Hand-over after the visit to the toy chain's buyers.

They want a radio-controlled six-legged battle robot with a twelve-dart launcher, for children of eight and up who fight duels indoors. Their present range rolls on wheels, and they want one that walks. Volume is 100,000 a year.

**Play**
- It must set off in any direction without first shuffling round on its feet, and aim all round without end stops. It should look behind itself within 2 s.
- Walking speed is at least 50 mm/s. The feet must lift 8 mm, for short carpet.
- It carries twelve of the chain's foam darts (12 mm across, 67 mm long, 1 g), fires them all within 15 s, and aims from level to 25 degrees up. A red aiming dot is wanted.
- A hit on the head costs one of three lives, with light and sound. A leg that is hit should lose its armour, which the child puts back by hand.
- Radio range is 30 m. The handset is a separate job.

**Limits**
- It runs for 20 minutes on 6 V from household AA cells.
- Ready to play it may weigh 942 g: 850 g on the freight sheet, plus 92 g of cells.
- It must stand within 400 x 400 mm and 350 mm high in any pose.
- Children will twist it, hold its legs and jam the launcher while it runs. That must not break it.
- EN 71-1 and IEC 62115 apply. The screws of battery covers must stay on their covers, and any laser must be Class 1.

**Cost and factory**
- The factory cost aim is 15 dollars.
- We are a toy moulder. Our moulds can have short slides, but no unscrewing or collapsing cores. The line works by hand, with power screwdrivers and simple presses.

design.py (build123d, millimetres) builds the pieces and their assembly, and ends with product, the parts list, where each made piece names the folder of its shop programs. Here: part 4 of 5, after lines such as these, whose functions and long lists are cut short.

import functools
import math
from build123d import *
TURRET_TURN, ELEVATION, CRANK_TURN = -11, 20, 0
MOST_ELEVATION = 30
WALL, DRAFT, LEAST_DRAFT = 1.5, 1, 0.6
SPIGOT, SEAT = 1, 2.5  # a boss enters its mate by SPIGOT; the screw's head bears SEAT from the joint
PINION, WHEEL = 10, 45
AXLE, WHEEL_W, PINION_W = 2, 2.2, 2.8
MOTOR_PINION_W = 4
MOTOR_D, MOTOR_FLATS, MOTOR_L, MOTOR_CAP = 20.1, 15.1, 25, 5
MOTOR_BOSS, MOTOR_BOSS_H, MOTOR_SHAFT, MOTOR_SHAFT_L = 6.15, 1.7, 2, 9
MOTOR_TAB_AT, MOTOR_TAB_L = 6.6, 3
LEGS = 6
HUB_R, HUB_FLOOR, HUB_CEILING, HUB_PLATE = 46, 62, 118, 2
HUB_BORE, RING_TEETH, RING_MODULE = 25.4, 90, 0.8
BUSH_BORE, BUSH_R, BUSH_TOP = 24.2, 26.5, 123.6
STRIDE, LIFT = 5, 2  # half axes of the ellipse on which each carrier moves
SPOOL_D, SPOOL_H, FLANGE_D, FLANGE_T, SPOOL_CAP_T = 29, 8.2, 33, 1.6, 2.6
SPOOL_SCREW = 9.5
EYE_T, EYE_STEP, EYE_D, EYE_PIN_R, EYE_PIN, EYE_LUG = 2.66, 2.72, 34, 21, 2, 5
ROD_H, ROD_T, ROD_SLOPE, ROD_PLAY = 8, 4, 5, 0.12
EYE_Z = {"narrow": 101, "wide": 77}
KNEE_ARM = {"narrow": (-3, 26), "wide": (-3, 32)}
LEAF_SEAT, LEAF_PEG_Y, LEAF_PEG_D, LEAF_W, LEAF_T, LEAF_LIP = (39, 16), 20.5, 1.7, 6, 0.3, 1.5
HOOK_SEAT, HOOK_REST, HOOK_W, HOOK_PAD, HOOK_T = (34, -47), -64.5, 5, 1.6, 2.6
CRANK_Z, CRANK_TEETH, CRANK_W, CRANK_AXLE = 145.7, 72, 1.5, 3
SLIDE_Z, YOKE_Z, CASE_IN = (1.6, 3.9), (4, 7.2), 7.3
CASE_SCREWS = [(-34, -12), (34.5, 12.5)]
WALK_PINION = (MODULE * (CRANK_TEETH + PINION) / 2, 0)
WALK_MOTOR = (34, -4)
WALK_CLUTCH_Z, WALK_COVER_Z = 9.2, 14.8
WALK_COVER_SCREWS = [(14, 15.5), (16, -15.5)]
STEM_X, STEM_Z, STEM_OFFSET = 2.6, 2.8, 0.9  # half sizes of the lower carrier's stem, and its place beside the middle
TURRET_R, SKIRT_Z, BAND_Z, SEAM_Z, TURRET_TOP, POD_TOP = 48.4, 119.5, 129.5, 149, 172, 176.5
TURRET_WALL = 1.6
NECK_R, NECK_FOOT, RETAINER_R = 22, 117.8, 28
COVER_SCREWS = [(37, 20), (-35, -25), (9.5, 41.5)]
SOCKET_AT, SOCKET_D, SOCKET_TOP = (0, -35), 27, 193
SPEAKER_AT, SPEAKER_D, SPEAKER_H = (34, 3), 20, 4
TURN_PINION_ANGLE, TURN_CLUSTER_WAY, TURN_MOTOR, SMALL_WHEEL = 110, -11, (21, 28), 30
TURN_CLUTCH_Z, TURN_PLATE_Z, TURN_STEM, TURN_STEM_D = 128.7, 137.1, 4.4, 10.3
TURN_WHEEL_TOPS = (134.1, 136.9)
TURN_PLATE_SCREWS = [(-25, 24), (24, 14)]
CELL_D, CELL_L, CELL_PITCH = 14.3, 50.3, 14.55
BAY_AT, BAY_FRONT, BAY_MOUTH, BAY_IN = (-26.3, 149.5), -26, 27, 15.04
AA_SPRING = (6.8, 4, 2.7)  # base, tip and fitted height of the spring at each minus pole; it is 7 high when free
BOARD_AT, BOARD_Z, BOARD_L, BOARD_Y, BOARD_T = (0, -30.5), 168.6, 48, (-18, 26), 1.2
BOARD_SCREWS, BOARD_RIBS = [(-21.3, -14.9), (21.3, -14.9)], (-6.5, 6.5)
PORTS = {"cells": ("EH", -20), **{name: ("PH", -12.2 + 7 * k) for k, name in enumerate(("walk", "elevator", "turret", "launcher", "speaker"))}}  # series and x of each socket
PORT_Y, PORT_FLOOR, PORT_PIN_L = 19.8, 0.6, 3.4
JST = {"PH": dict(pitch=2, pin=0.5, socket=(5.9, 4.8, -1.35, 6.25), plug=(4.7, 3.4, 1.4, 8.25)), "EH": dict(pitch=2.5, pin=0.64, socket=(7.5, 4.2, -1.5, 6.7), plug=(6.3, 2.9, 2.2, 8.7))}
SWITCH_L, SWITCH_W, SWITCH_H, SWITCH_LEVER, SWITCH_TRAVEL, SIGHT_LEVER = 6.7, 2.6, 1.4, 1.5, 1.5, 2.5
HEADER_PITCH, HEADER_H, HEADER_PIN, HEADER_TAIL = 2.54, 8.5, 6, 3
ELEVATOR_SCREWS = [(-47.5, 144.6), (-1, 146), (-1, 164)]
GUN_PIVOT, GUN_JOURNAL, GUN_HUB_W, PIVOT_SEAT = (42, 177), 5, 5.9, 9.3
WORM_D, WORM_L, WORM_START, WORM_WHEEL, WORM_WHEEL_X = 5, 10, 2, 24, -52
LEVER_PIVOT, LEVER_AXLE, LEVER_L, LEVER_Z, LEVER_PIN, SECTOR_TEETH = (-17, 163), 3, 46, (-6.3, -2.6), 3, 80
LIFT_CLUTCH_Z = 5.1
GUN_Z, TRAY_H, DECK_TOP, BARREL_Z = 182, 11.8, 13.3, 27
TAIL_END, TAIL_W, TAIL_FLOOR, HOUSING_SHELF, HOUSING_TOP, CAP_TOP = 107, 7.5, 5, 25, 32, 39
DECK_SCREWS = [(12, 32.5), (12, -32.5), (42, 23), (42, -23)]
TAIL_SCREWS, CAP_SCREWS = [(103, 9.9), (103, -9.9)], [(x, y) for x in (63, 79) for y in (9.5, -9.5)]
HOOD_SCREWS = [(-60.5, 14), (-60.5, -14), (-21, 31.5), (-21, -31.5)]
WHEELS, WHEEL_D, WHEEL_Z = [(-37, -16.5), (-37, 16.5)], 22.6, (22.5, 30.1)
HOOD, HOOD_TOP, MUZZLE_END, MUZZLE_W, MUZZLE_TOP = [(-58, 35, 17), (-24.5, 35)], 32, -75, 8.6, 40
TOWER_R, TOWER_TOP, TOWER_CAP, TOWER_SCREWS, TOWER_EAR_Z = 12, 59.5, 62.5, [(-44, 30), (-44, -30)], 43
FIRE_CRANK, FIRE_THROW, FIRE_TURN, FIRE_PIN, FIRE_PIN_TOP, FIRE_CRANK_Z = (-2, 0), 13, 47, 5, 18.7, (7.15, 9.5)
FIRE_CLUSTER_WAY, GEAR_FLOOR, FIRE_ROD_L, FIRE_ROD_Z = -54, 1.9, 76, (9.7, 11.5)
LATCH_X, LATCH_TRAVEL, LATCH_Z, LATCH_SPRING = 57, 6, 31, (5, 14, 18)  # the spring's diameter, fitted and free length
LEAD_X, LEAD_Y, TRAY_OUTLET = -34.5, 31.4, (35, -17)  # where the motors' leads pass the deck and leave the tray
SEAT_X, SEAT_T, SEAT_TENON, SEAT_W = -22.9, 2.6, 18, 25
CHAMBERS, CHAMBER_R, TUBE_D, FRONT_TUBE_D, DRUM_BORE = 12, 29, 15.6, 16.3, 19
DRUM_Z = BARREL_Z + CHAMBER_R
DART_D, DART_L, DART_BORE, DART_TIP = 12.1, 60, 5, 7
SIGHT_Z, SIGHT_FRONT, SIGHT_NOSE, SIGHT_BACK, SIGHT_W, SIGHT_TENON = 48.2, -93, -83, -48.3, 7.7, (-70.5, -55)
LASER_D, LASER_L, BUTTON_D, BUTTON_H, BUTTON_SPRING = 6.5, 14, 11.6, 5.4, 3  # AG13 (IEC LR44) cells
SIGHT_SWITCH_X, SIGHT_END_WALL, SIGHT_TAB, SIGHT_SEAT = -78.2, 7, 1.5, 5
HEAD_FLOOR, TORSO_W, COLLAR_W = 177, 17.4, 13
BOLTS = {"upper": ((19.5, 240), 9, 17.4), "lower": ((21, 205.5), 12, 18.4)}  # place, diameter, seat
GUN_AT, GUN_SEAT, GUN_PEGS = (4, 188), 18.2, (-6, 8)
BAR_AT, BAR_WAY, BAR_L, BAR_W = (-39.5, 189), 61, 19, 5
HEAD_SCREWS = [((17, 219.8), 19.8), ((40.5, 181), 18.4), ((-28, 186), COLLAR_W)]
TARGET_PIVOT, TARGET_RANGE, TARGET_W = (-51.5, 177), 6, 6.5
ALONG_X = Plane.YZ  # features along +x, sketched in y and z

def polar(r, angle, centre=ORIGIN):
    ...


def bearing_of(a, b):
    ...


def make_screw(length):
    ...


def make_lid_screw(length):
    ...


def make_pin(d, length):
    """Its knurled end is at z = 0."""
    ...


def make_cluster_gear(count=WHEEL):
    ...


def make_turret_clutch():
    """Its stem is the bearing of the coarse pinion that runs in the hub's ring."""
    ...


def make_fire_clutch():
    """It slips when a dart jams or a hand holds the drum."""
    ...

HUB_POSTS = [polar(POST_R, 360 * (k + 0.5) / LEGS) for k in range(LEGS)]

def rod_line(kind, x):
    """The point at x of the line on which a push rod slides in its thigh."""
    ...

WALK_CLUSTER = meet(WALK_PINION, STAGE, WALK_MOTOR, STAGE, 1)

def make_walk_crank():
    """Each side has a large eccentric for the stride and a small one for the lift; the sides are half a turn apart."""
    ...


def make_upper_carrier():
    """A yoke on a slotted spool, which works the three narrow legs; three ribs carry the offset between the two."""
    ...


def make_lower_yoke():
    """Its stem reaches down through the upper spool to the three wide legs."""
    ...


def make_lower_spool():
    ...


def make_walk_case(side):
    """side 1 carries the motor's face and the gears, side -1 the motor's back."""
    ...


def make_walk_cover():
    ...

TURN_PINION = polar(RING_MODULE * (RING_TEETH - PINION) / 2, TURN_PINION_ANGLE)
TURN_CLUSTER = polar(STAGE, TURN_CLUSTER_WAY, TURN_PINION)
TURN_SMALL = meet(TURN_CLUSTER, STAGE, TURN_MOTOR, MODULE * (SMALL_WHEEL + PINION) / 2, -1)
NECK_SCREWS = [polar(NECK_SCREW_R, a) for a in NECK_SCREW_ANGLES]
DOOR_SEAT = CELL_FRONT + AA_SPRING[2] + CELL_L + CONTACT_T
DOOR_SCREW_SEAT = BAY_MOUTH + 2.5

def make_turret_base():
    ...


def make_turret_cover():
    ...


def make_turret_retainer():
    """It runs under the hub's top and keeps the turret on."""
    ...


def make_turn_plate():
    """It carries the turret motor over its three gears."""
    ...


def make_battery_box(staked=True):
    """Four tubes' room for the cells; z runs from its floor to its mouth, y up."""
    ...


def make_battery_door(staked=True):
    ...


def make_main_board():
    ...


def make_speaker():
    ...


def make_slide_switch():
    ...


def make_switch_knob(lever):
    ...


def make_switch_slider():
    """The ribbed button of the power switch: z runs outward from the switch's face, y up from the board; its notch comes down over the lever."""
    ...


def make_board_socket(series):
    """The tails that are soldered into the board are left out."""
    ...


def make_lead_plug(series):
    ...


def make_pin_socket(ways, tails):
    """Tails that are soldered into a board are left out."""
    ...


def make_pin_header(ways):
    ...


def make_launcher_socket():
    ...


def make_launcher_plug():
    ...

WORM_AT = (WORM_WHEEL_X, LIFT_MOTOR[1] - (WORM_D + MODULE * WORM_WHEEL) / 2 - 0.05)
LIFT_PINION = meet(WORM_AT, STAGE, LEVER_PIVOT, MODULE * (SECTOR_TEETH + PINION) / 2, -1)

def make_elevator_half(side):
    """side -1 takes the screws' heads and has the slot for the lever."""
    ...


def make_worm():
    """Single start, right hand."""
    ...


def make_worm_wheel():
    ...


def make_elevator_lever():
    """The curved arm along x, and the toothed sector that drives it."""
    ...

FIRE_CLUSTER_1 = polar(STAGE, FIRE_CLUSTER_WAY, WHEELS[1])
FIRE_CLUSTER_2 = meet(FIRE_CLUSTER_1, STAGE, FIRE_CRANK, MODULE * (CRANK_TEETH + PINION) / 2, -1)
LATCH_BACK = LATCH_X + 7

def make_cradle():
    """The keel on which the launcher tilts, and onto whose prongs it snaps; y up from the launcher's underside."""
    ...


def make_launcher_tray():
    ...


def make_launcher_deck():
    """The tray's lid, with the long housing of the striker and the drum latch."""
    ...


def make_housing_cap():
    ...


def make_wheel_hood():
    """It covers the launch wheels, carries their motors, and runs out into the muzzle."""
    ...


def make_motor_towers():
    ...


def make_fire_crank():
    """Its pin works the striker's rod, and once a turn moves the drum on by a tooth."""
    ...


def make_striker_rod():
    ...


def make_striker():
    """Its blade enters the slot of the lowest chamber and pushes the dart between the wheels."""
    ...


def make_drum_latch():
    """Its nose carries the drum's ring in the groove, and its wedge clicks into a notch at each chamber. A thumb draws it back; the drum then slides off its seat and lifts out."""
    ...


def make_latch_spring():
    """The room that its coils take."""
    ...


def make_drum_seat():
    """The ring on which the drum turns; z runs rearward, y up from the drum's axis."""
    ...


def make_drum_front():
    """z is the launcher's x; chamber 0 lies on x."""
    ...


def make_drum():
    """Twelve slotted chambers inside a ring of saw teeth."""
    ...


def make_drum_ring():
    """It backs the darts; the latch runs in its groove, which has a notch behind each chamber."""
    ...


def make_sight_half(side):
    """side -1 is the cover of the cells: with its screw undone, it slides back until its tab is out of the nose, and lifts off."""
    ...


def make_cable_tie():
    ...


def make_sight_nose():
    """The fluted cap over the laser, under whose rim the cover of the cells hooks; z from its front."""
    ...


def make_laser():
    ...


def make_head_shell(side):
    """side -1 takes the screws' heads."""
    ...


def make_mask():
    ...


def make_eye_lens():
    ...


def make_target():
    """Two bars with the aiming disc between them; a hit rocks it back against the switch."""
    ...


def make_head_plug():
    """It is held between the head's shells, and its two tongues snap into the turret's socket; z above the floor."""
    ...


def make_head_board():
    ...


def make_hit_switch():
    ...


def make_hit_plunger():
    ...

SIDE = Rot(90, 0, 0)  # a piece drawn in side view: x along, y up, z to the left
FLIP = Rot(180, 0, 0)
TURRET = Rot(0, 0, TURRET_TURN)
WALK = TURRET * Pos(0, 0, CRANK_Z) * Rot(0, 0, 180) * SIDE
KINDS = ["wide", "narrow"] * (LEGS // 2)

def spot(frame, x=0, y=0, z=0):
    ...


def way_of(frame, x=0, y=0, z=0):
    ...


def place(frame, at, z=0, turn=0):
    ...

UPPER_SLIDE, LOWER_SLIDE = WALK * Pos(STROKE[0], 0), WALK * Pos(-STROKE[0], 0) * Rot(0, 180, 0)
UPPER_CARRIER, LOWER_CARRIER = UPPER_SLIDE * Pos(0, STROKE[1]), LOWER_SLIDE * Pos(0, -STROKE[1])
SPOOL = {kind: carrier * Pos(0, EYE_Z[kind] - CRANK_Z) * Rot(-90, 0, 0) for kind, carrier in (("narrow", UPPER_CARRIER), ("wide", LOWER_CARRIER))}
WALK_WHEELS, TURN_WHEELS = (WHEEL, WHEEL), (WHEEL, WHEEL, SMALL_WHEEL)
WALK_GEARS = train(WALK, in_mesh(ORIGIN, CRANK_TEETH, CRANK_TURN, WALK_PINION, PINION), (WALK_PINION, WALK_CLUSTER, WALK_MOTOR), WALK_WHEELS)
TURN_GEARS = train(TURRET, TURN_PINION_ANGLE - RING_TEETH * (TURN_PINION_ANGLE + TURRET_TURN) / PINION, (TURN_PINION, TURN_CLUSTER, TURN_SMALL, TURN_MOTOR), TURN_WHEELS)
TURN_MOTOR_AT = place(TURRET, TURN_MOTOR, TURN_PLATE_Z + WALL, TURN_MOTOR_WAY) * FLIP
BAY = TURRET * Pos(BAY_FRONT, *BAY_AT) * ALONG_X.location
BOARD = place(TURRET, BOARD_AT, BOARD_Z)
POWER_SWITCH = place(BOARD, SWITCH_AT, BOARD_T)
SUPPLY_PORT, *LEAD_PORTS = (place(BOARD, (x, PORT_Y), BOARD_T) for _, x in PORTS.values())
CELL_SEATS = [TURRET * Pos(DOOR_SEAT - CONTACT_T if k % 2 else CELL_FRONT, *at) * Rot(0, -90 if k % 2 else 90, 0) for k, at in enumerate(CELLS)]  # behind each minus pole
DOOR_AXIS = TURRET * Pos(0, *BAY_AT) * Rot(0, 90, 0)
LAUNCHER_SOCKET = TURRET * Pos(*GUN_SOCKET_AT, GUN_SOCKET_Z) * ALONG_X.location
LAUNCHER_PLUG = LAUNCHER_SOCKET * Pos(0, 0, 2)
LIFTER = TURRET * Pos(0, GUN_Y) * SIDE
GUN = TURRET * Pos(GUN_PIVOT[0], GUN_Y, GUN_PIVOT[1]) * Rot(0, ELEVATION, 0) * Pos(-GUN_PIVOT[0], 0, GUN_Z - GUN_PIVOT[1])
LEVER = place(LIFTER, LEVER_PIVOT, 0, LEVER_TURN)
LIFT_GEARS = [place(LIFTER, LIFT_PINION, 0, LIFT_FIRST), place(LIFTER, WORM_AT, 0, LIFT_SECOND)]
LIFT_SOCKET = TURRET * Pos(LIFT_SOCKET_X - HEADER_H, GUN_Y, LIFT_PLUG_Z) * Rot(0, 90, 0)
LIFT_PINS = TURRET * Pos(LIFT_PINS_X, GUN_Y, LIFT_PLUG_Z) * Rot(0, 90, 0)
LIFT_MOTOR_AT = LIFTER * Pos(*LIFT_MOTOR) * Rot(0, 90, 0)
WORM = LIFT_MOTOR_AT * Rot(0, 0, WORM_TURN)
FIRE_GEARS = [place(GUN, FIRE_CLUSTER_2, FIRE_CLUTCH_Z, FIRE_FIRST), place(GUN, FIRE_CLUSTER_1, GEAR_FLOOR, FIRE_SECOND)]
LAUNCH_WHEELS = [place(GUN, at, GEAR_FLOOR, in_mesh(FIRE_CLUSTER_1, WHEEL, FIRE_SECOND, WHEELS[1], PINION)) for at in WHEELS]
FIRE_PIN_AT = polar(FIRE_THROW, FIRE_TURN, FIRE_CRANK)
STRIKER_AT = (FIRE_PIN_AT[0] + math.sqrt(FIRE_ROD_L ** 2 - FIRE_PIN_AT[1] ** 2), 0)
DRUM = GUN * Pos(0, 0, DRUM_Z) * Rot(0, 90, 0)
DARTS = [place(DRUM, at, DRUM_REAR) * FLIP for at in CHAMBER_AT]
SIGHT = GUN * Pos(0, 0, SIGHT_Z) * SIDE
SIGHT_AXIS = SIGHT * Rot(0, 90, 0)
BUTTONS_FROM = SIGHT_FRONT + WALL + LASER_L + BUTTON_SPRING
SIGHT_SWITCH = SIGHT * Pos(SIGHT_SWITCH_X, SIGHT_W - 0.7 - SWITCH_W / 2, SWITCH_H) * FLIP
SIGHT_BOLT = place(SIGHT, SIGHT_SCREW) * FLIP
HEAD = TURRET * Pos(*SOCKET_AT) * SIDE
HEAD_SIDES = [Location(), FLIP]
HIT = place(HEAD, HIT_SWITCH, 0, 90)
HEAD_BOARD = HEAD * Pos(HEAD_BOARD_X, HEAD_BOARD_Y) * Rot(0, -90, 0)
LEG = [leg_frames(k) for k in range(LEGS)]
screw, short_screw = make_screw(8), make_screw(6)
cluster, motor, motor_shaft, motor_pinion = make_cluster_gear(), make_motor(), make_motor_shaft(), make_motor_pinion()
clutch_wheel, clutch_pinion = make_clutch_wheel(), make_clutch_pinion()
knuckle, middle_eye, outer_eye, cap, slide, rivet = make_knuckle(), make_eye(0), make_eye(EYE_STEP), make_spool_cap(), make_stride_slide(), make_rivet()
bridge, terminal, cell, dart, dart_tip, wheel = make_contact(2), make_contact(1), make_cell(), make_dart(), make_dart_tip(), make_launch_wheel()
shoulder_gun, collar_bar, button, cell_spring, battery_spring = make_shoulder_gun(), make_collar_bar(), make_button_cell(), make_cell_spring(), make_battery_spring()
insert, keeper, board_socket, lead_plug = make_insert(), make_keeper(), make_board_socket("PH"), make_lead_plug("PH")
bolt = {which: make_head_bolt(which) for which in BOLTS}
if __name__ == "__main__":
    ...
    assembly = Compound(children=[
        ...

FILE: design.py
        *[leg["shin"] * Pos(x - pad, y) * Rot(0, -90, 0) * short_screw for leg in LEG for (x, y), pad in ((LEAF_SEAT, LEAF_T), (HOOK_SEAT, HOOK_PAD))],  # Plate screw
        *[Pos(*at, HUB_FLOOR - HUB_PLATE) * FLIP * screw for at in HUB_POSTS],  # Hub screw
        UPPER_CARRIER * make_upper_carrier(),  # Upper carrier-1
        LOWER_CARRIER * make_lower_yoke(),  # Lower yoke-1
        SPOOL["wide"] * make_lower_spool(),  # Lower spool-1
        *[SPOOL[kind] * Pos(0, 0, -SPOOL_H / 2) * cap for kind in EYE_Z],  # Spool cap
        *[SPOOL[kind] * Pos(0, y, -SPOOL_H / 2 - SPOOL_CAP_T) * FLIP * screw for kind in EYE_Z for y in (SPOOL_SCREW, -SPOOL_SCREW)],  # Spool screw
        SPOOL["wide"] * Pos(0, STEM_OFFSET, -WALL) * FLIP * make_screw(10),  # Stem screw-1
        *[frame * slide for frame in (UPPER_SLIDE, LOWER_SLIDE)],  # Stride slide
        WALK * Rot(0, 0, CRANK_TURN) * make_walk_crank(),  # Walk crank-1
        WALK * Pos(0, 0, 9.2) * FLIP * make_pin(CRANK_AXLE, 18),  # Crank axle-1
        WALK * make_walk_case(1),  # Walk case right-1
        WALK * make_walk_case(-1),  # Walk case left-1
        WALK * Pos(0, 0, WALK_COVER_Z) * make_walk_cover(),  # Walk cover-1
        *[place(WALK, at, -SEAT) * FLIP * screw for at in CASE_SCREWS],  # Gearbox screw
        *[place(WALK, at, WALK_COVER_Z + WALL) * screw for at in WALK_COVER_SCREWS],  # Gearbox screw
        WALK_GEARS[0] * Pos(0, 0, WALK_CLUTCH_Z) * clutch_pinion,  # Clutch pinion-1
        WALK_GEARS[0] * Pos(0, 0, WALK_CLUTCH_Z) * clutch_wheel,  # Clutch wheel-1
        WALK_GEARS[1] * Pos(0, 0, WALK_COVER_Z - 0.25) * FLIP * cluster,  # Cluster gear-1
        WALK_GEARS[2] * Pos(0, 0, CASE_IN + MOTOR_SHAFT_L - MOTOR_PINION_W - 0.2) * motor_pinion,  # Motor pinion-1
        WALK_GEARS[2] * Pos(0, 0, CASE_IN) * motor_shaft,  # Motor shaft-1
        place(WALK, WALK_MOTOR, CASE_IN, 90) * motor,  # Motor-1
        place(WALK, WALK_PINION, -6) * make_pin(AXLE, 22),  # Long axle-1
        place(WALK, WALK_CLUSTER, CASE_IN) * make_pin(AXLE, 10),  # Short axle-1
        TURRET * make_turret_base(),  # Turret base-1
        TURRET * make_turret_cover(),  # Turret cover-1
        *[place(TURRET, at, SEAM_Z + SEAT) * screw for at in COVER_SCREWS],  # Cover screw
        TURRET * Pos(0, 0, NECK_FOOT) * make_turret_retainer(),  # Turret retainer-1
        *[place(TURRET, at, NECK_FOOT - FLANGE_T) * FLIP * screw for at in NECK_SCREWS],  # Retainer screw
        TURRET * Pos(0, 0, TURN_PLATE_Z) * make_turn_plate(),  # Turn plate-1
        *[place(TURRET, at, TURN_PLATE_Z + WALL) * screw for at in TURN_PLATE_SCREWS],  # Gearbox screw
        TURN_GEARS[0] * Pos(0, 0, TURN_CLUTCH_Z) * make_turret_clutch(),  # Turret clutch-1
        TURN_GEARS[0] * Pos(0, 0, TURN_CLUTCH_Z) * clutch_wheel,  # Clutch wheel-2
        TURN_GEARS[1] * Pos(0, 0, TURN_WHEEL_TOPS[0]) * FLIP * cluster,  # Cluster gear-2
        TURN_GEARS[2] * Pos(0, 0, TURN_WHEEL_TOPS[1]) * FLIP * make_cluster_gear(SMALL_WHEEL),  # Small cluster-1
        TURN_GEARS[3] * Pos(0, 0, TURN_PLATE_Z - 0.3) * FLIP * motor_pinion,  # Motor pinion-2
        TURN_GEARS[3] * Pos(0, 0, TURN_PLATE_Z + WALL) * FLIP * motor_shaft,  # Motor shaft-2
        TURN_MOTOR_AT * motor,  # Motor-2
        place(TURRET, TURN_PINION, TURN_PLATE_Z + WALL) * FLIP * make_pin(AXLE, 12),  # Gear axle-1
        *[place(TURRET, at, TURN_PLATE_Z + WALL - 12) * make_pin(AXLE, 12) for at in (TURN_CLUSTER, TURN_SMALL)],  # Gear axle
        BAY * make_battery_box(),  # Battery box-1
        BAY * Pos(0, -CELL_PITCH / 2, WALL) * bridge,  # Cell bridge-1
        *[BAY * Pos(way * CELL_PITCH / 2, 0, DOOR_SEAT - BAY_FRONT) * Rot(0, 180, 90) * bridge for way in (-1, 1)],  # Cell bridge
        *[BAY * Pos(way * CELL_PITCH / 2, 0, WALL) * Rot(0, 0, 90) * terminal for way in (-1, 1)],  # Cell terminal
        *[seat * battery_spring for seat in CELL_SEATS],  # Battery spring
        *[seat * Pos(0, 0, AA_SPRING[2]) * cell for seat in CELL_SEATS],  # AA cell
        TURRET * make_battery_door(),  # Battery door-1
        DOOR_AXIS * Pos(0, 0, DOOR_SCREW_SEAT) * make_lid_screw(6),  # Door screw-1
        *[frame * insert for frame in (DOOR_AXIS * Pos(0, 0, BAY_MOUTH), SIGHT_BOLT)],  # Insert
        *[frame * Pos(0, 0, 0.05) * keeper for frame in (DOOR_AXIS * Pos(0, 0, BAY_MOUTH), SIGHT_BOLT)],  # Screw keeper
        BOARD * make_main_board(),  # Main board-1
        *[place(BOARD, at, BOARD_T) * short_screw for at in BOARD_SCREWS],  # Board screw
        SUPPLY_PORT * make_board_socket("EH"),  # Supply socket-1
        SUPPLY_PORT * make_lead_plug("EH"),  # Supply plug-1
        *[frame * board_socket for frame in LEAD_PORTS],  # Board socket
        *[frame * lead_plug for frame in LEAD_PORTS],  # Lead plug
        place(TURRET, SOCKET_AT, BOARD_Z + BOARD_T) * make_pin_socket(3, False),  # Head socket-1
        LAUNCHER_SOCKET * make_launcher_socket(),  # Launcher socket-1
        LAUNCHER_PLUG * make_launcher_plug(),  # Launcher plug-1
        LIFT_PINS * make_pin_header(2),  # Elevator pins-1
        LIFT_SOCKET * make_pin_socket(2, True),  # Elevator socket-1
        POWER_SWITCH * make_slide_switch(),  # Slide switch-1
        POWER_SWITCH * Pos(SWITCH_TRAVEL / 2, 0) * make_switch_knob(SWITCH_LEVER),  # Switch knob-1
        POWER_SWITCH * Pos(SWITCH_TRAVEL / 2, -SWITCH_W / 2) * SIDE * make_switch_slider(),  # Switch slider-1
        place(TURRET, SPEAKER_AT, TURRET_TOP - TURRET_WALL) * make_speaker(),  # Speaker-1
        LIFTER * make_elevator_half(1),  # Elevator left-1
        LIFTER * make_elevator_half(-1),  # Elevator right-1
        *[place(LIFTER, at, -SEAT) * FLIP * screw for at in ELEVATOR_SCREWS],  # Elevator screw
        LEVER * make_elevator_lever(),  # Elevator lever-1
        LIFT_GEARS[0] * Pos(0, 0, LIFT_CLUTCH_Z) * clutch_pinion,  # Clutch pinion-2
        LIFT_GEARS[0] * Pos(0, 0, LIFT_CLUTCH_Z) * clutch_wheel,  # Clutch wheel-3
        LIFT_GEARS[1] * make_worm_wheel(),  # Worm wheel-1
        WORM * Pos(0, 0, WORM_START) * make_worm(),  # Worm-1
        WORM * motor_shaft,  # Motor shaft-3
        LIFT_MOTOR_AT * motor,  # Motor-3
        *[place(LIFTER, at, 10) * FLIP * make_pin(AXLE, 20) for at in (WORM_AT, LIFT_PINION)],  # Elevator axle
        place(LIFTER, LEVER_PIVOT, 10) * FLIP * make_pin(LEVER_AXLE, 20),  # Lever axle-1
        place(LIFTER, GUN_PIVOT, -PIVOT_SEAT) * FLIP * make_screw(16),  # Pivot screw-1
        GUN * SIDE * make_cradle(),  # Cradle-1
        GUN * make_launcher_tray(),  # Launcher tray-1
        GUN * make_launcher_deck(),  # Launcher deck-1
        GUN * make_housing_cap(),  # Housing cap-1
        GUN * make_wheel_hood(),  # Wheel hood-1
        GUN * make_motor_towers(),  # Motor towers-1
        *[place(GUN, at, DECK_TOP) * screw for at in DECK_SCREWS + TAIL_SCREWS],  # Deck screw
        *[place(GUN, at, DECK_TOP + WALL) * screw for at in HOOD_SCREWS],  # Hood screw
        *[place(GUN, at, HOUSING_TOP + WALL) * screw for at in CAP_SCREWS],  # Cap screw
        *[place(GUN, at, TOWER_EAR_Z + WALL) * screw for at in TOWER_SCREWS],  # Tower screw
        *[frame * wheel for frame in LAUNCH_WHEELS],  # Launch wheel
        *[frame * Pos(0, 0, HOOD_TOP - GEAR_FLOOR) * FLIP * motor_shaft for frame in LAUNCH_WHEELS],  # Motor shaft
        *[place(GUN, at, HOOD_TOP) * FLIP * motor for at in WHEELS],  # Motor
        FIRE_GEARS[0] * FLIP * make_fire_clutch(),  # Fire clutch-1
        FIRE_GEARS[0] * FLIP * clutch_wheel,  # Clutch wheel-4
        FIRE_GEARS[1] * cluster,  # Cluster gear-3
        *[place(GUN, at, -0.5) * make_pin(AXLE, 12) for at in (FIRE_CLUSTER_2, FIRE_CLUSTER_1, *WHEELS)],  # Gear axle
        place(GUN, FIRE_CRANK, 0.3) * make_pin(CRANK_AXLE, 9),  # Fire axle-1
        place(GUN, FIRE_CRANK, 0, FIRE_TURN) * make_fire_crank(),  # Fire crank-1
        place(GUN, FIRE_PIN_AT, 0, bearing_of(FIRE_PIN_AT, STRIKER_AT)) * make_striker_rod(),  # Striker rod-1
        place(GUN, STRIKER_AT) * make_striker(),  # Striker-1
        GUN * make_drum_latch(),  # Drum latch-1
        GUN * Pos(LATCH_BACK, 0, LATCH_Z) * Rot(0, 90, 0) * make_latch_spring(),  # Latch spring-1
        GUN * Pos(SEAT_X, 0, DRUM_Z) * ALONG_X.location * make_drum_seat(),  # Drum seat-1
        place(GUN, TRAY_OUTLET, WALL, 180) * make_cable_tie(),  # Cable tie-1
        DRUM * make_drum_front(),  # Drum front-1
        DRUM * make_drum(),  # Drum-1
        DRUM * make_drum_ring(),  # Drum ring-1
        *[frame * dart for frame in DARTS],  # Dart
        *[frame * Pos(0, 0, DART_L) * dart_tip for frame in DARTS],  # Dart tip
        SIGHT * make_sight_half(1),  # Sight left-1
        SIGHT * make_sight_half(-1),  # Sight right-1
        SIGHT_BOLT * Pos(0, 0, SIGHT_SEAT) * make_lid_screw(8),  # Sight screw-1
        SIGHT_SWITCH * make_slide_switch(),  # Sight switch-1
        SIGHT_SWITCH * Pos(SWITCH_TRAVEL / 2, 0) * make_switch_knob(SIGHT_LEVER),  # Sight knob-1
        SIGHT_AXIS * Pos(0, 0, SIGHT_FRONT) * make_sight_nose(),  # Sight nose-1
        SIGHT_AXIS * Pos(0, 0, SIGHT_FRONT + WALL) * make_laser(),  # Laser-1
        *[SIGHT_AXIS * Pos(0, 0, BUTTONS_FROM + k * BUTTON_H) * button for k in range(3)],  # Button cell
        SIGHT_AXIS * Pos(0, 0, BUTTONS_FROM - BUTTON_SPRING) * cell_spring,  # Cell spring-1
        SIGHT_AXIS * Pos(0, 0, BUTTONS_FROM + 3 * BUTTON_H + BUTTON_SPRING) * FLIP * cell_spring,  # Cell spring-2
        HEAD * make_head_shell(1),  # Head left-1
        HEAD * make_head_shell(-1),  # Head right-1
        *[place(HEAD, at, -SEAT) * FLIP * screw for at, _ in HEAD_SCREWS],  # Head screw
        HEAD * make_mask(),  # Mask-1
        HEAD * make_eye_lens(),  # Eye lens-1
        *[place(HEAD, GUN_AT) * side * Pos(0, 0, GUN_SEAT) * shoulder_gun for side in HEAD_SIDES],  # Shoulder gun
        *[place(HEAD, BOLTS["upper"][0]) * side * Pos(0, 0, BOLTS["upper"][2]) * bolt["upper"] for side in HEAD_SIDES],  # Temple stud
        *[place(HEAD, BOLTS["lower"][0]) * side * Pos(0, 0, BOLTS["lower"][2]) * bolt["lower"] for side in HEAD_SIDES],  # Neck stud
        *[place(HEAD, BAR_AT, 0, BAR_WAY) * side * Pos(0, 0, COLLAR_W + 0.6) * collar_bar for side in HEAD_SIDES],  # Collar bar
        HEAD * make_target(),  # Target-1
        HIT * make_hit_switch(),  # Hit switch-1
        HIT * make_hit_plunger(),  # Hit plunger-1
        HEAD_BOARD * make_head_board(),  # Head board-1
        place(TURRET, SOCKET_AT) * make_head_plug(),  # Head plug-1
        place(TURRET, SOCKET_AT, BOARD_Z + BOARD_T + HEADER_H) * make_pin_header(3),  # Head pins-1
    ])

    # ================================================================ pieces
    def copies(name, *numbers):
        return [f"{name}-{n}" for n in numbers]

    def run_of(name, count):
        return copies(name, *range(1, count + 1))

    def firsts(*names):
        return [f"{name}-1" for name in names]

    def made(material, finish, *names, **more):
        return {name: {"folder": name.lower().replace(" ", "_"), "material": material, "finish": finish, **more} for name in names}

    def bought(what, *names, **more):
        return {name: {"bought": what, **more} for name in names}

    BLACK, RED, WHITE, ACETAL = "#1d1d20 plastic", "#c81e28 plastic", "#e8e6de plastic", "acetal (POM)"
    MOTOR = "brushed DC motor size 130, 6 V, 12500 rpm, 1 A stalled, knurled shaft, 100 nF across its terminals"
    SLIDE_SWITCH, LASER_SWITCH = "miniature slide switch SPDT PCM12, side lever 1.5, 6 V 0.3 A", "miniature slide switch SPDT, side lever 2.5, 12 V 0.05 A"
    MICROSWITCH = "subminiature microswitch 12.8 x 6.5 x 5.8, 125 V 1 A"
    pieces = {
        **made("ABS", BLACK, "Hub cage", "Hub base", "Wide thigh right", "Wide thigh left", "Narrow thigh right", "Narrow thigh left", "Tall shin right", "Tall shin left",
               "Short shin right", "Short shin left", "Walk case right", "Walk case left", "Walk cover", "Turret base", "Turret cover", "Turn plate",
               "Elevator left", "Elevator right", "Launcher tray", "Launcher deck", "Housing cap", "Wheel hood", "Motor towers", "Drum front", "Drum",
               "Drum ring", "Sight left", "Sight right", "Sight nose", "Mask", "Shoulder gun", "Temple stud", "Neck stud", "Collar bar", "Head plug", "Switch slider"),
        **made("ABS", BLACK, "Battery box", "Battery door", set=True),
        **made("ABS", RED, "Wide thigh plate", "Narrow thigh plate", "Shin plate", "Head left", "Head right"),
        **made(ACETAL, BLACK, "Knuckle", "Outer eye", "Middle eye", "Wide push rod", "Narrow push rod", "Lower spool", "Plate hook",
               "Turret retainer", "Elevator lever", "Cradle", "Launch wheel", "Striker", "Drum latch", "Drum seat"),
        **made("spring steel", "blackened steel", "Release spring", flexible=True),
        **made(ACETAL, WHITE, "Turret bush", "Stride slide", "Walk crank", "Clutch pinion", "Turret clutch", "Fire clutch", "Cluster gear", "Small cluster", "Worm wheel", "Fire crank", "Striker rod"),
        **made("PA6", WHITE, "Clutch wheel", "Motor pinion", "Worm"),
        **made("PA6", BLACK, "Target"),
        **made("PA6-GF30", BLACK, "Lower yoke", "Upper carrier", "Spool cap"),
        **made("PC", "clear", "Eye lens"),
        **made("foam", "#d4de3c foam", "Dart"),
        **made("TPE", "#d4de3c rubber", "Dart tip"),
        **made("steel DC01", "nickel", "Cell bridge", "Cell terminal"),
        **made("spring steel", "steel", "Latch spring"),
        **made("FR4", "green plastic", "Main board", "Head board"),
        **bought("TAPPING 2.3x6", "Plate screw", "Board screw"),
        **bought("TAPPING 2.3x8", "Hub screw", "Thigh screw", "Shin screw", "Spool screw", "Gearbox screw", "Cover screw", "Retainer screw", "Elevator screw",
                 "Deck screw", "Hood screw", "Cap screw", "Tower screw", "Head screw"),
        **bought("TAPPING 2.3x10", "Stem screw"),
        **bought("TAPPING 2.3x16", "Pivot screw"),
        **bought("ISO7045 M2x6", "Door screw"),
        **bought("ISO7045 M2x8", "Sight screw"),
        **bought("INSERT M2x4", "Insert"),
        **bought("nylon retaining washer for M2, 4 x 0.5", "Screw keeper", material="PA6", finish=WHITE, grams=0.01),
        **bought("RIVET 2.5x17", "Knee rivet"),
        **{name: {"bought": f"steel axle {d} x {length}, knurled at one end, nickel-plated", "material": "steel", "finish": "nickel", "grams": round(d * d * length / 162, 2)}
           for name, d, length in (("Eye pin", 2, 10), ("Short axle", 2, 10), ("Gear axle", 2, 12), ("Elevator axle", 2, 20), ("Long axle", 2, 22), ("Fire axle", 3, 9),
                                   ("Crank axle", 3, 18), ("Lever axle", 3, 20), ("Hip pin", 3, 28))},
        **bought("CELL AA", "AA cell", grams=23),
        **bought(MOTOR, "Motor", material="steel", finish="zinc steel", grams=16.1),
        **bought(MOTOR, "Motor shaft", material="steel", finish="steel", grams=0.9),
        **bought(SLIDE_SWITCH, "Slide switch", material="steel", finish="zinc steel", grams=0.1),
        **bought(SLIDE_SWITCH, "Switch knob", material="PA6", finish=BLACK, grams=0.01),
        **bought(LASER_SWITCH, "Sight switch", material="steel", finish="zinc steel", grams=0.1),
        **bought(LASER_SWITCH, "Sight knob", material="PA6", finish=BLACK, grams=0.01),
        **bought(MICROSWITCH, "Hit switch", material="PA6", finish=BLACK, grams=0.5),
        **bought(MICROSWITCH, "Hit plunger", material="PA6", finish=WHITE, grams=0.01),
        **bought("speaker 20 x 4, 8 ohm 0.5 W", "Speaker", material="steel", finish="zinc steel", grams=2.5),
        **bought("pin socket 1 x 3, pitch 2.54", "Head socket", material="PA6", finish=BLACK, grams=0.3),
        **bought("pin header 1 x 3, pitch 2.54", "Head pins", material="brass C260", finish=BLACK, grams=0.15),  # all headers are brass pins in nylon
        **bought("pin socket 1 x 2, pitch 2.54", "Elevator socket", material="PA6", finish=BLACK, grams=0.2),
        **bought("pin header 1 x 2, pitch 2.54", "Elevator pins", material="brass C260", finish=BLACK, grams=0.1),
        **bought("shrouded header JST B2B-XH-A, 2 ways, 3 A", "Launcher socket", material="brass C260", finish=BLACK, grams=0.2),
        **bought("plug JST XHP-2 with crimp contacts, 3 A", "Launcher plug", material="PA6", finish=BLACK, grams=0.2),
        **bought("shrouded header JST S2B-EH, 2 ways, side entry, 3 A", "Supply socket", material="brass C260", finish=WHITE, grams=0.2),
        **bought("plug JST EHR-2 with crimp contacts, 3 A", "Supply plug", material="PA6", finish=WHITE, grams=0.15),
        **bought("shrouded header JST S2B-PH-K, 2 ways, side entry, 2 A", "Board socket", material="brass C260", finish=WHITE, grams=0.15),
        **bought("plug JST PHR-2 with crimp contacts, 2 A", "Lead plug", material="PA6", finish=WHITE, grams=0.1),
        **bought("nylon zip tie, 2.5 wide, drawn tight round four leads", "Cable tie", material="PA6", finish=BLACK, grams=0.1),
        **bought("laser diode module 6.5 x 14, 650 nm, 0.3 mW with power control, Class 1 to IEC 60825-1, 4.5 V", "Laser", material="brass C360", finish="brass", grams=2),
        **bought("alkaline button cell LR44 (AG13), 1.5 V", "Button cell", material="steel", finish="nickel", grams=2),
        **bought("conical battery contact spring 6 x 5, nickel-plated", "Cell spring", material="spring steel", finish="nickel", grams=0.05, flexible=True),
        **bought("conical contact spring for AA cells 6.8 x 7, wire 0.5, 1 N/mm, nickel-plated", "Battery spring", material="spring steel", finish="nickel", grams=0.1, flexible=True),
    }

    # ================================================================ bodies and joints
    def joint(name, kind, on, moves, frame, axis=(0, 0, 1), **more):
        return {"name": name, "type": kind, "on": on, "moves": moves, "at": spot(frame), "axis": way_of(frame, *axis), **more}

    def couple(follows, drive, ratio, *between):
        return {"follows": follows, "drive": drive, "ratio": ratio, "between": list(between)}

    def pin(between, frame):
        return {"between": between, "at": spot(frame), "axis": way_of(frame, z=1)}

    def slot(between, frame, along):
        return pin(between, frame) | {"type": "slot", "along": along}

    def stop(name, at, *between):
        return {"joint": name, "at": at, "between": list(between)}

    X, Y, Z, BACK, UNDER = (1, 0, 0), (0, 1, 0), (0, 0, 1), (-1, 0, 0), (0, 0, -1)
    SHOT = 130  # a fired dart is clear of the muzzle
    GUN_AXLES = copies("Gear axle", 4, 5, 6, 7)
    SOCKETS, PLUGS = ["Supply socket-1", *run_of("Board socket", len(LEAD_PORTS))], ["Supply plug-1", *run_of("Lead plug", len(LEAD_PORTS))]
    HEAD_TRIM = [*run_of("Shoulder gun", 2), *run_of("Temple stud", 2), *run_of("Neck stud", 2), *run_of("Collar bar", 2)]
    bodies = {
        "hub": [*firsts("Hub cage", "Hub base", "Turret bush"), *run_of("Hub screw", LEGS)],
        "turret": [*firsts("Turret base", "Turret cover", "Turret retainer", "Turn plate", "Walk case right", "Walk case left", "Walk cover", "Crank axle", "Long axle", "Short axle",
                           "Battery box", "Battery door", "Door screw", "Main board", "Head socket", "Slide switch", "Speaker", "Elevator left", "Elevator right", "Head left",
                           "Head right", "Mask", "Eye lens", "Hit switch", "Head board", "Head plug", "Head pins", "Launcher socket", "Launcher plug", "Elevator pins", "Elevator socket",
                           "Lever axle", "Pivot screw"),
                   "Insert-1", "Screw keeper-1", *run_of("Battery spring", 4), *SOCKETS, *PLUGS,
                   *run_of("Motor", 3), *run_of("Gear axle", 3), *run_of("Gearbox screw", 6), *run_of("Cover screw", 3), *run_of("Retainer screw", 4), *run_of("Cell bridge", 3),
                   *run_of("Cell terminal", 2), *run_of("AA cell", 4), *run_of("Board screw", 2), *run_of("Elevator screw", 3), *run_of("Elevator axle", 2),
                   *run_of("Head screw", 3), *HEAD_TRIM],
        "launcher": [*firsts("Cradle", "Launcher tray", "Launcher deck", "Housing cap", "Wheel hood", "Motor towers", "Fire axle", "Latch spring", "Drum seat", "Cable tie",
                             "Sight left", "Sight right", "Sight screw", "Sight nose", "Sight switch", "Laser"), "Insert-2", "Screw keeper-2", *copies("Motor", 4, 5), *GUN_AXLES,
                     *run_of("Deck screw", 6), *run_of("Hood screw", 4), *run_of("Cap screw", 4), *run_of("Tower screw", 2), *run_of("Button cell", 3), *run_of("Cell spring", 2)],
        "walk crank": ["Walk crank-1"], "upper slide": ["Stride slide-1"], "lower slide": ["Stride slide-2"],
        "upper carrier": ["Upper carrier-1", "Spool cap-1", *copies("Spool screw", 1, 2)],
        "lower carrier": [*firsts("Lower yoke", "Lower spool", "Stem screw"), "Spool cap-2", *copies("Spool screw", 3, 4)],
        # the halves of each clutch count as one body, although they slip under overload
        "lever": ["Elevator lever-1"], "lift clutch": ["Clutch pinion-2", "Clutch wheel-3"], "worm wheel": ["Worm wheel-1"], "lift rotor": ["Motor shaft-3", "Worm-1"],
        "left wheel": ["Launch wheel-1", "Motor shaft-4"], "right wheel": ["Launch wheel-2", "Motor shaft-5"], "fire clutch": ["Fire clutch-1", "Clutch wheel-4"], "fast cluster": ["Cluster gear-3"],
        "fire crank": ["Fire crank-1"], "striker rod": ["Striker rod-1"], "striker": ["Striker-1"], "latch": ["Drum latch-1"],
        "drum": [*firsts("Drum", "Drum front", "Drum ring"), *run_of("Dart", CHAMBERS)[1:], *run_of("Dart tip", CHAMBERS)[1:]], "dart": firsts("Dart", "Dart tip"),
        "target": ["Target-1"], "plunger": ["Hit plunger-1"], "power knob": firsts("Switch knob", "Switch slider"), "sight knob": ["Sight knob-1"],
    }
    joints = [
        joint("turret", "hinge", "hub", "turret", Pos(0, 0, BUSH_TOP)),
        joint("walk", "hinge", "turret", "walk crank", WALK),
        joint("elevation", "hinge", "turret", "launcher", place(LIFTER, GUN_PIVOT), UNDER, range=[-ELEVATION, MOST_ELEVATION - ELEVATION]),
        joint("lever", "hinge", "turret", "lever", LEVER),
        joint("lift clutch", "hinge", "turret", "lift clutch", LIFT_GEARS[0]),
        joint("worm wheel", "hinge", "turret", "worm wheel", LIFT_GEARS[1]),
        joint("lift rotor", "hinge", "turret", "lift rotor", WORM),
        joint("fire", "hinge", "launcher", "fire crank", place(GUN, FIRE_CRANK, FIRE_CRANK_Z[0]), after={"shot": SHOT}),
        joint("fire clutch", "hinge", "launcher", "fire clutch", FIRE_GEARS[0]),
        joint("fast cluster", "hinge", "launcher", "fast cluster", FIRE_GEARS[1]),
        joint("left wheel", "hinge", "launcher", "left wheel", LAUNCH_WHEELS[0]),
        joint("right wheel", "hinge", "launcher", "right wheel", LAUNCH_WHEELS[1]),
        joint("striker", "slide", "launcher", "striker", place(GUN, STRIKER_AT, DECK_TOP), X),
        joint("striker rod", "hinge", "fire crank", "striker rod", place(GUN, FIRE_PIN_AT, FIRE_ROD_Z[0])),
        joint("drum", "hinge", "launcher", "drum", DRUM, holds_by=["Drum latch-1", "Drum ring-1"]),  # the sprung latch clicks in at each chamber
        joint("shot", "slide", "drum", "dart", DARTS[0], range=[0, SHOT], comes_out=True),  # striker and wheels drive it by contact
        joint("latch", "slide", "launcher", "latch", GUN * Pos(LATCH_X, 0, LATCH_Z), X, range=[0, LATCH_TRAVEL]),
        joint("target", "hinge", "turret", "target", place(HEAD, TARGET_PIVOT), UNDER, range=[0, TARGET_RANGE], holds_by=["Target-1", "Hit plunger-1"]),
        joint("plunger", "slide", "turret", "plunger", HIT * Pos(1.5, 5), (0, -1, 0), range=[0, 0.9]),
    ]
    loops = [slot(["launcher", "lever"], LEVER * Pos(LEVER_L, 0), way_of(GUN, 1)), pin(["striker", "striker rod"], place(GUN, STRIKER_AT, FIRE_ROD_Z[0]))]
    couples = [
        couple("lift clutch", "lever", -SECTOR_TEETH / PINION, "Clutch pinion-2", "Elevator lever-1"),
        couple("worm wheel", "lift clutch", -WHEEL / PINION, "Worm wheel-1", "Clutch wheel-3"),
        couple("lift rotor", "worm wheel", WORM_WHEEL, "Worm-1", "Worm wheel-1"),
        couple("fire clutch", "fire", -CRANK_TEETH / PINION, "Fire clutch-1", "Fire crank-1"),
        couple("fast cluster", "fire clutch", -WHEEL / PINION, "Cluster gear-3", "Clutch wheel-4"),
        couple("right wheel", "fast cluster", -WHEEL / PINION, "Launch wheel-2", "Cluster gear-3"),
    ]
    followers = [{"joint": "drum", "between": ["Drum-1", "Fire crank-1"], "pushed": True}, {"joint": "latch", "between": ["Drum latch-1", "Drum ring-1"], "toward": -1},
                 {"joint": "plunger", "between": ["Hit plunger-1", "Target-1"], "toward": -1}]
    stops = [*(stop("elevation", end - ELEVATION, "Cradle-1", "Elevator lever-1") for end in (0, MOST_ELEVATION)),
             stop("latch", 0, "Drum latch-1", "Drum ring-1"), stop("latch", LATCH_TRAVEL, "Drum latch-1", "Launcher deck-1"),
             stop("target", 0, "Target-1", "Head left-1"), stop("target", TARGET_RANGE, "Target-1", "Hit switch-1")]
    springs = [{"copy": "Latch spring-1", "from": ["latch", spot(GUN, LATCH_BACK, 0, LATCH_Z)], "to": ["launcher", spot(GUN, LATCH_BACK + LATCH_SPRING[1], 0, LATCH_Z)]}]

    joins = [
        *([a, b, "press"] for a, b in (
            ("Crank axle-1", "Walk case right-1"), ("Long axle-1", "Walk case left-1"), ("Short axle-1", "Walk case right-1"), ("Gear axle-1", "Turn plate-1"),
            ("Gear axle-2", "Turret base-1"), ("Gear axle-3", "Turret base-1"), ("Worm-1", "Motor shaft-3"), ("Launch wheel-1", "Motor shaft-4"), ("Launch wheel-2", "Motor shaft-5"),
            ("Insert-1", "Battery box-1"), ("Insert-2", "Sight left-1"), ("Screw keeper-1", "Door screw-1"), ("Screw keeper-2", "Sight screw-1"))),
        *([axle, "Elevator left-1", "press"] for axle in run_of("Elevator axle", 2) + ["Lever axle-1"]),
        *([axle, "Launcher tray-1", "press"] for axle in [*GUN_AXLES, "Fire axle-1"]),
        *(["Battery box-1", strip, "stake"] for strip in ["Cell bridge-1", *run_of("Cell terminal", 2)]),
        *(["Battery door-1", strip, "stake"] for strip in copies("Cell bridge", 2, 3)),
        *([f"Dart-{n}", "Drum-1", "press"] for n in range(2, CHAMBERS + 1)),  # a light grip on the foam, which the striker overcomes
        *([f"Dart tip-{n}", f"Dart-{n}", "glue"] for n in range(1, CHAMBERS + 1)),
        *([trim, "Head left-1" if trim.endswith("1") else "Head right-1", "glue"] for trim in HEAD_TRIM),
        *([a, b, "glue"] for a, b in (("Drum front-1", "Drum-1"), ("Drum ring-1", "Drum-1"), ("Speaker-1", "Turret cover-1"), ("Mask-1", "Head left-1"), ("Eye lens-1", "Mask-1"),
                                      ("Sight nose-1", "Sight left-1"), ("Laser-1", "Sight left-1"), ("Cell spring-2", "Sight left-1"), ("Head pins-1", "Head plug-1"),
                                      ("Elevator pins-1", "Turn plate-1"), ("Launcher socket-1", "Turret base-1"))),
        *([unit, "Turret cover-1", "snap"] for unit in firsts("Elevator left", "Elevator right", "Head plug")),  # the user plugs these units together
        ["Cradle-1", "Launcher tray-1", "snap"], ["Sight left-1", "Wheel hood-1", "snap"],
        ["Launcher plug-1", "Launcher socket-1", "press"],  # sprung contacts and lock ramps hold each plug
        *([plug, socket, "press"] for plug, socket in zip(PLUGS, SOCKETS)),
        *([socket, "Main board-1", "solder"] for socket in SOCKETS),
        *([spring, strip, "solder"] for spring, strip in zip(run_of("Battery spring", 4), ["Cell terminal-1", *copies("Cell bridge", 2, 1, 3)])),
        ["Head socket-1", "Main board-1", "solder"], ["Slide switch-1", "Main board-1", "solder"], ["Cell spring-1", "Laser-1", "solder"],
    ]

    for knob_name, on, frame, pair in (("power knob", "turret", POWER_SWITCH, firsts("Switch knob", "Slide switch")), ("sight knob", "launcher", SIGHT_SWITCH, firsts("Sight knob", "Sight switch"))):
        joints.append(joint(knob_name, "slide", on, knob_name, frame, X, range=[-SWITCH_TRAVEL, 0], holds_by=pair))
        stops += [stop(knob_name, end, *pair) for end in (-SWITCH_TRAVEL, 0)]

    # walking 146:1 and turning 547:1, each through a slip clutch
    for n, (name, frames, output, counts, clutch, clusters) in enumerate((
            ("walk", WALK_GEARS, "Walk crank-1", (CRANK_TEETH, *WALK_WHEELS), "Clutch pinion-1", {"cluster": "Cluster gear-1"}),
            ("turret", TURN_GEARS, "Hub cage-1", (RING_TEETH, *TURN_WHEELS), "Turret clutch-1", {"cluster": "Cluster gear-2", "small cluster": "Small cluster-1"})), 1):
        stages = {f"{name} clutch": [clutch, f"Clutch wheel-{n}"], **{f"{name} {stage}": [copy] for stage, copy in clusters.items()}, f"{name} rotor": [f"Motor pinion-{n}", f"Motor shaft-{n}"]}
        bodies |= stages
        driven, wheel_name = name, output
        for (stage, members), frame, count in zip(stages.items(), frames, counts):
            joints.append(joint(stage, "hinge", "turret", stage, frame))
            couples.append(couple(stage, driven, -count / PINION, members[0], wheel_name))
            driven, wheel_name = stage, members[-1]
        joins.append([f"Motor pinion-{n}", f"Motor shaft-{n}", "press"])

    for level, way, slide_at, carrier_at in (("upper", 1, UPPER_SLIDE, UPPER_CARRIER), ("lower", -1, LOWER_SLIDE, LOWER_CARRIER)):
        joints += [joint(f"{level} stride", "slide", "turret", f"{level} slide", slide_at, X), joint(f"{level} lift", "slide", f"{level} slide", f"{level} carrier", carrier_at, Y)]
        loops += [slot([f"{level} slide", "walk crank"], WALK * Pos(way * STRIDE, 0, way * sum(SLIDE_Z) / 2), way_of(WALK, y=1)),
                  slot([f"{level} carrier", "walk crank"], WALK * Pos(way * LIFT, 0, way * sum(YOKE_Z) / 2), way_of(WALK, 1))]

    EYES = [*copies("Outer eye", 1, 2), *copies("Middle eye", 1, 2), *copies("Outer eye", 3, 4)]

    def leg_copies(n):
        """The names of the pieces of leg n."""
        kind, m, two = KINDS[n - 1].title(), (n + 1) // 2, (2 * n - 1, 2 * n)
        height = "Tall" if kind == "Wide" else "Short"
        return dict(eye=EYES[n - 1], rod=f"{kind} push rod-{m}", thighs=[f"{kind} thigh {hand}-{m}" for hand in ("left", "right")], armour=f"{kind} thigh plate-{m}",
                    shins=[f"{height} shin {hand}-{m}" for hand in ("left", "right")], thigh_screws=copies("Thigh screw", *two),
                    shin_fixings=copies("Shin screw", *two) + copies("Knee rivet", *two), catches=[f"Release spring-{n}", f"Plate hook-{n}"], plate_screws=copies("Plate screw", *two))

    for n, (leg, kind) in enumerate(zip(LEG, KINDS), 1):
        has = leg_copies(n)
        bodies |= {f"eye {n}": [has["eye"], f"Eye pin-{n}"], f"knuckle {n}": [f"Knuckle-{n}", f"Hip pin-{n}"], f"rod {n}": [has["rod"]],
                   f"thigh {n}": [*has["thighs"], has["armour"], *has["thigh_screws"]],
                   f"shin {n}": [*has["shins"], *has["shin_fixings"], f"Shin plate-{n}", *has["catches"], *has["plate_screws"]]}
        joints += [joint(f"eye {n}", "hinge", "lower carrier" if kind == "wide" else "upper carrier", f"eye {n}", leg["eye"]),
                   joint(f"hip sweep {n}", "hinge", "hub", f"knuckle {n}", leg["knuckle"], Y),
                   joint(f"hip lift {n}", "hinge", f"knuckle {n}", f"thigh {n}", leg["thigh"]),
                   joint(f"rod {n}", "slide", f"thigh {n}", f"rod {n}", place(leg["rod"], rod_line(kind, 15)), (*polar(1, ROD_SLOPE), 0)),
                   joint(f"knee {n}", "hinge", f"thigh {n}", f"shin {n}", leg["shin"])]
        loops += [pin([f"rod {n}", f"eye {n}"], leg["eye"] * Pos(EYE_PIN_R, cheek) * SIDE) for cheek in (ROD_T / 2, -ROD_T / 2)]
        loops.append(slot([f"rod {n}", f"shin {n}"], place(leg["shin"], KNEE_ARM[kind]), way_of(leg["rod"], y=1)))
        joins += [[f"Eye pin-{n}", has["eye"], "press"], [f"Hip pin-{n}", f"Knuckle-{n}", "press"],
                  *([has["armour"], half, "snap"] for half in has["thighs"]), *([f"Plate hook-{n}", half, "snap"] for half in has["shins"])]

    # ================================================================ order of assembly
    def put(names, frame=None, way=Z, travel=30):
        step = {"put": [names] if isinstance(names, str) else names}
        return step if frame is None else step | {"from": way_of(frame, *way), "travel": travel}

    def swung(name, frame, *moves):
        return {"put": [name], "path": [way_of(frame, *move) for move in moves]}

    def group(name, *steps):
        return {"group": name, "steps": list(steps)}

    def motor_with(n, gear_name, frame):
        return group(f"motor {n}", put([f"Motor-{n}", f"Motor shaft-{n}"]), put(gear_name, frame))

    order = [
        put("Hub cage-1"), put("Turret bush-1", TURRET),
        group("walking gearbox", put("Walk case left-1"), put("Long axle-1", WALK), put("Lower yoke-1", WALK), put("Stride slide-2", WALK), put("Walk crank-1", WALK),
              put("Stride slide-1", WALK), swung("Upper carrier-1", WALK, (0, 0, 3.4), (0, -90, 0)), put(["Motor-1", "Motor shaft-1"], WALK), put("Walk case right-1", WALK),
              put(copies("Gearbox screw", 1, 2), WALK, UNDER), put(firsts("Crank axle", "Short axle", "Clutch pinion"), WALK), put("Clutch wheel-1", WALK),
              put("Cluster gear-1", WALK), put("Motor pinion-1", WALK), put("Walk cover-1", WALK), put(copies("Gearbox screw", 3, 4), WALK)),
        motor_with(2, "Motor pinion-2", TURN_MOTOR_AT),
        group("front bridge", put("Cell bridge-1"), put("Battery spring-3", BAY)), group("minus terminal", put("Cell terminal-1"), put("Battery spring-1", BAY)),
        group("battery box", put("Battery box-1"), put("Insert-1", BAY), *(put(strip, BAY, travel=60) for strip in ("@front bridge", "@minus terminal", "Cell terminal-2"))),
        group("main board", put("Main board-1"), put(["Head socket-1", "Slide switch-1", "Switch knob-1", *SOCKETS], BOARD)),
        group("turret cover", put("Turret cover-1"), put("Speaker-1", TURRET, UNDER), put("Switch slider-1", TURRET, Y, 12)),
        # all leads are plugged in while the turret is open; only the speaker's, which has a loop, goes to the cover
        group("turret", put("Turret base-1"), put("@walking gearbox", TURRET, travel=90), put([*copies("Gear axle", 2, 3), "Turret clutch-1", "Launcher socket-1"], TURRET, travel=50),
              *(put(name, TURRET, travel=50) for name in ("Clutch wheel-2", "Cluster gear-2", "Small cluster-1", "Turn plate-1")),
              put(["Gear axle-1", "Elevator pins-1", *copies("Gearbox screw", 5, 6)], TURRET, travel=50),
              *(put(name, TURRET, travel=50) for name in ("@motor 2", "@battery box", "@main board")), put(run_of("Board screw", 2), TURRET), put(PLUGS, TURRET, Y, 10),
              put("@turret cover", TURRET, travel=50), put(run_of("Cover screw", 3), TURRET)),
        put("@turret", TURRET, travel=70), put("Turret retainer-1", TURRET, UNDER, 70), put(run_of("Retainer screw", 4), TURRET, UNDER, 70),
    ]
    for n, leg in enumerate(LEG, 1):
        has, across = leg_copies(n), leg["thigh"]
        order += [group(f"leg {n}", put(has["thighs"][0]), put(has["rod"], across), put(has["thighs"][1], across), put(has["thigh_screws"], across), put(has["shins"][0], across, UNDER),
                        put(has["shins"][1], across), put(has["shin_fixings"], across), put(f"Knuckle-{n}", leg["knuckle"], BACK, 50), put(f"Hip pin-{n}", across),
                        put(has["eye"], leg["eye"], BACK), put(f"Eye pin-{n}", across)),
                  group(f"shin plate {n}", put(f"Shin plate-{n}"), put(has["catches"], leg["shin"], BACK), put(has["plate_screws"], leg["shin"], BACK))]
    order += [
        *(put(f"@leg {n}", TURRET, UNDER, 160) for n in (2, 4, 6)), put("Spool cap-1", TURRET, UNDER, 60), put(copies("Spool screw", 1, 2), TURRET, UNDER, 60),
        put("Lower spool-1", TURRET, UNDER), put("Stem screw-1", TURRET, UNDER),
        *(put(f"@leg {n}", TURRET, UNDER, 160) for n in (1, 3, 5)), put("Spool cap-2", TURRET, UNDER), put(copies("Spool screw", 3, 4), TURRET, UNDER),
        put("Hub base-1", TURRET, UNDER, 70), put(run_of("Hub screw", LEGS), TURRET, UNDER),
        *(put(leg_copies(n)["armour"], leg["thigh"], Y, 50) for n, leg in enumerate(LEG, 1)),
        motor_with(3, "Worm-1", WORM),
        group("elevator", put("Elevator left-1"), put(run_of("Elevator axle", 2) + ["Lever axle-1"], LIFTER, UNDER), put("Clutch wheel-3", LIFTER, UNDER),
              put("Clutch pinion-2", LIFTER, UNDER), put("Worm wheel-1", LIFTER, UNDER), put("@motor 3", LIFTER, UNDER), put("Elevator socket-1", LIFTER, UNDER), put("Cradle-1", LIFTER, UNDER),
              put("Elevator lever-1", LIFTER, UNDER), put("Elevator right-1", LIFTER, UNDER), put([*run_of("Elevator screw", 3), "Pivot screw-1"], LIFTER, UNDER)),
        put("@elevator", TURRET, BACK, 100),
        group("drum", put("Drum-1"), put("Drum front-1", GUN, BACK), put("Drum ring-1", GUN, X), put(run_of("Dart", CHAMBERS), GUN, BACK, 75), put(run_of("Dart tip", CHAMBERS), GUN, BACK)),
        group("sight cover", put("Sight right-1"), put("Screw keeper-2", SIGHT)),
        group("sight", put("Sight left-1"), put(["Insert-2", "Laser-1", "Cell spring-2", "Sight switch-1", "Sight knob-1"], SIGHT, UNDER), put("Cell spring-1", SIGHT, UNDER),
              put("Sight nose-1", SIGHT, BACK), *(put(cell_name, SIGHT, UNDER) for cell_name in run_of("Button cell", 3)),
              swung("@sight cover", SIGHT, (SIGHT_TAB + 0.3, 0, 0), (0, 0, -30)), put("Sight screw-1", SIGHT, UNDER)),
        group("launcher", put("Launcher tray-1"), put([*GUN_AXLES, "Fire axle-1"], GUN), {"put": ["Cable tie-1"], "in_place": "tied"},
              *(put(name, GUN) for name in ("Cluster gear-3", "Clutch wheel-4", "Fire clutch-1", "Fire crank-1", "Striker rod-1", "Striker-1", "Launcher deck-1")),
              put(run_of("Deck screw", 6), GUN), put(run_of("Launch wheel", 2), GUN, travel=40), put("Drum seat-1", GUN), put("Wheel hood-1", GUN, travel=70), put(run_of("Hood screw", 4), GUN),
              put(["Motor-4", "Motor shaft-4"], GUN), put(["Motor-5", "Motor shaft-5"], GUN), put("Motor towers-1", GUN, travel=40), put(run_of("Tower screw", 2), GUN),
              put("Drum latch-1", GUN), put("Latch spring-1", GUN), put("Housing cap-1", GUN), put(run_of("Cap screw", 4), GUN), put("@sight", GUN),
              swung("@drum", GUN, (3.1, 0, 0), (0, 0, 90)) | {"aside": {"Drum latch-1": way_of(GUN, LATCH_TRAVEL)}}),  # as the user fits it, with a thumb on the latch
        put("@launcher", GUN), put("Launcher plug-1", TURRET, X),
        group("head plug", put("Head plug-1"), put("Head pins-1", TURRET, UNDER)),
        group("head", put("Head left-1"), put(["@head plug"], HEAD, UNDER), put(firsts("Head board", "Hit switch", "Hit plunger"), HEAD, UNDER), put("Target-1", HEAD, UNDER),
              put("Head right-1", HEAD, UNDER), put(run_of("Head screw", 3), HEAD, UNDER), put("Mask-1", HEAD, (-1, 0, 0), 12), put("Eye lens-1", HEAD, BACK, 12),
              put(HEAD_TRIM[0::2], HEAD), put(HEAD_TRIM[1::2], HEAD, UNDER)),
        put("@head", TURRET, travel=120),
        *(group(f"door bridge {n}", put(f"Cell bridge-{n}"), put(f"Battery spring-{2 * n - 2}", TURRET, BACK)) for n in (2, 3)),
        group("battery door", put("Battery door-1"), put(["@door bridge 2", "@door bridge 3", "Screw keeper-1"], TURRET, BACK)),
        *(put(cell_name, TURRET, X, 80) for cell_name in run_of("AA cell", 4)), put("@battery door", TURRET, X), put("Door screw-1", TURRET, X),
        *(put(f"@shin plate {n}", leg["shin"], X, 40) for n, leg in enumerate(LEG, 1)),
    ]

    # ================================================================ wiring
    def lead(colour, *stretches, d=0.9):
        """A wire through stretches of (body, frame, points)."""
        points = [(body, Vector(spot(frame, *p))) for body, frame, route in stretches for p in route]
        ways = [((points[min(k + 1, len(points) - 1)][1] - p).normalized() if k < len(points) - 1 else Vector())
                + ((p - points[k - 1][1]).normalized() if k else Vector()) for k, (_, p) in enumerate(points)]
        return {"d": d, "finish": f"{colour} plastic", "through": [[body, list(p), [round(v, 4) for v in way.normalized()]] for (body, p), way in zip(points, ways)]}

    def from_plug(name, way, *route):
        """A lead leaves its contact in the plug, dips under the cover's ceiling, and goes on through route."""
        series, x = PORTS[name]
        _, height, start, end = JST[series]["plug"]
        x, y, z = BOARD_AT[0] + x + way * JST[series]["pitch"] / 2, BOARD_AT[1] + PORT_Y, BOARD_Z + BOARD_T + PORT_FLOOR + height / 2
        return "turret", TURRET, [(x, y + start + PORT_PIN_L, z), *((x, *polar(3.6, angle, (y + end - 0.6, z - 3.6))) for angle in (90, 70, 50, 30)), *route]

    def tab(body, frame, way):
        return body, frame, [(way * (MOTOR_TAB_AT + 0.2), 0, -MOTOR_L - MOTOR_TAB_L / 2)]

    # Supply: four AA cells, 6 V, 3 A at the peak, through the resettable fuse F1, the guard Q3 against reversed cells, and Q1, which the slide switch turns on.
    #   6 V rail: double H-bridges U4 (walking and elevator motors) and U5 (turret motor and speaker), 1 A a bridge, 2 A at the peak; Q2 (both launch motors, 5 A).
    #     The controller reads the launch motors' current across the shunt R6, and turns Q2 off when more than 0.9 A has flowed for a second.
    #   5 V rail: regulator U6, 0.25 A, through the three head pins to the head board, with its three life lamps and the hit switch.
    #   3.3 V rail: regulator U1, 0.25 A, for the controller U2 and the 2.4 GHz radio U3.
    #   Sight: three LR44 cells, 4.5 V, 15 mA, through its own slide switch to the laser.
    # Cells, speaker and each drive have a pair of leads with a plug at the main board; elevator and launcher each plug into the turret with two ways.
    # There are no brakes or encoders; the slide switch cuts all drives. The handset is left out.
    cables = []
    rise = [(LEAD_Y, TRAY_H - 2.5), (LEAD_Y, DECK_TOP + 2), (LEAD_Y, 29), (30.9, 31.5), (29.6, 32.8), (27, 34.4), (25.7, 35.7), (25.2, 38.2), (25.1, 53), (24.5, 56.6)]  # up the duct and the tower
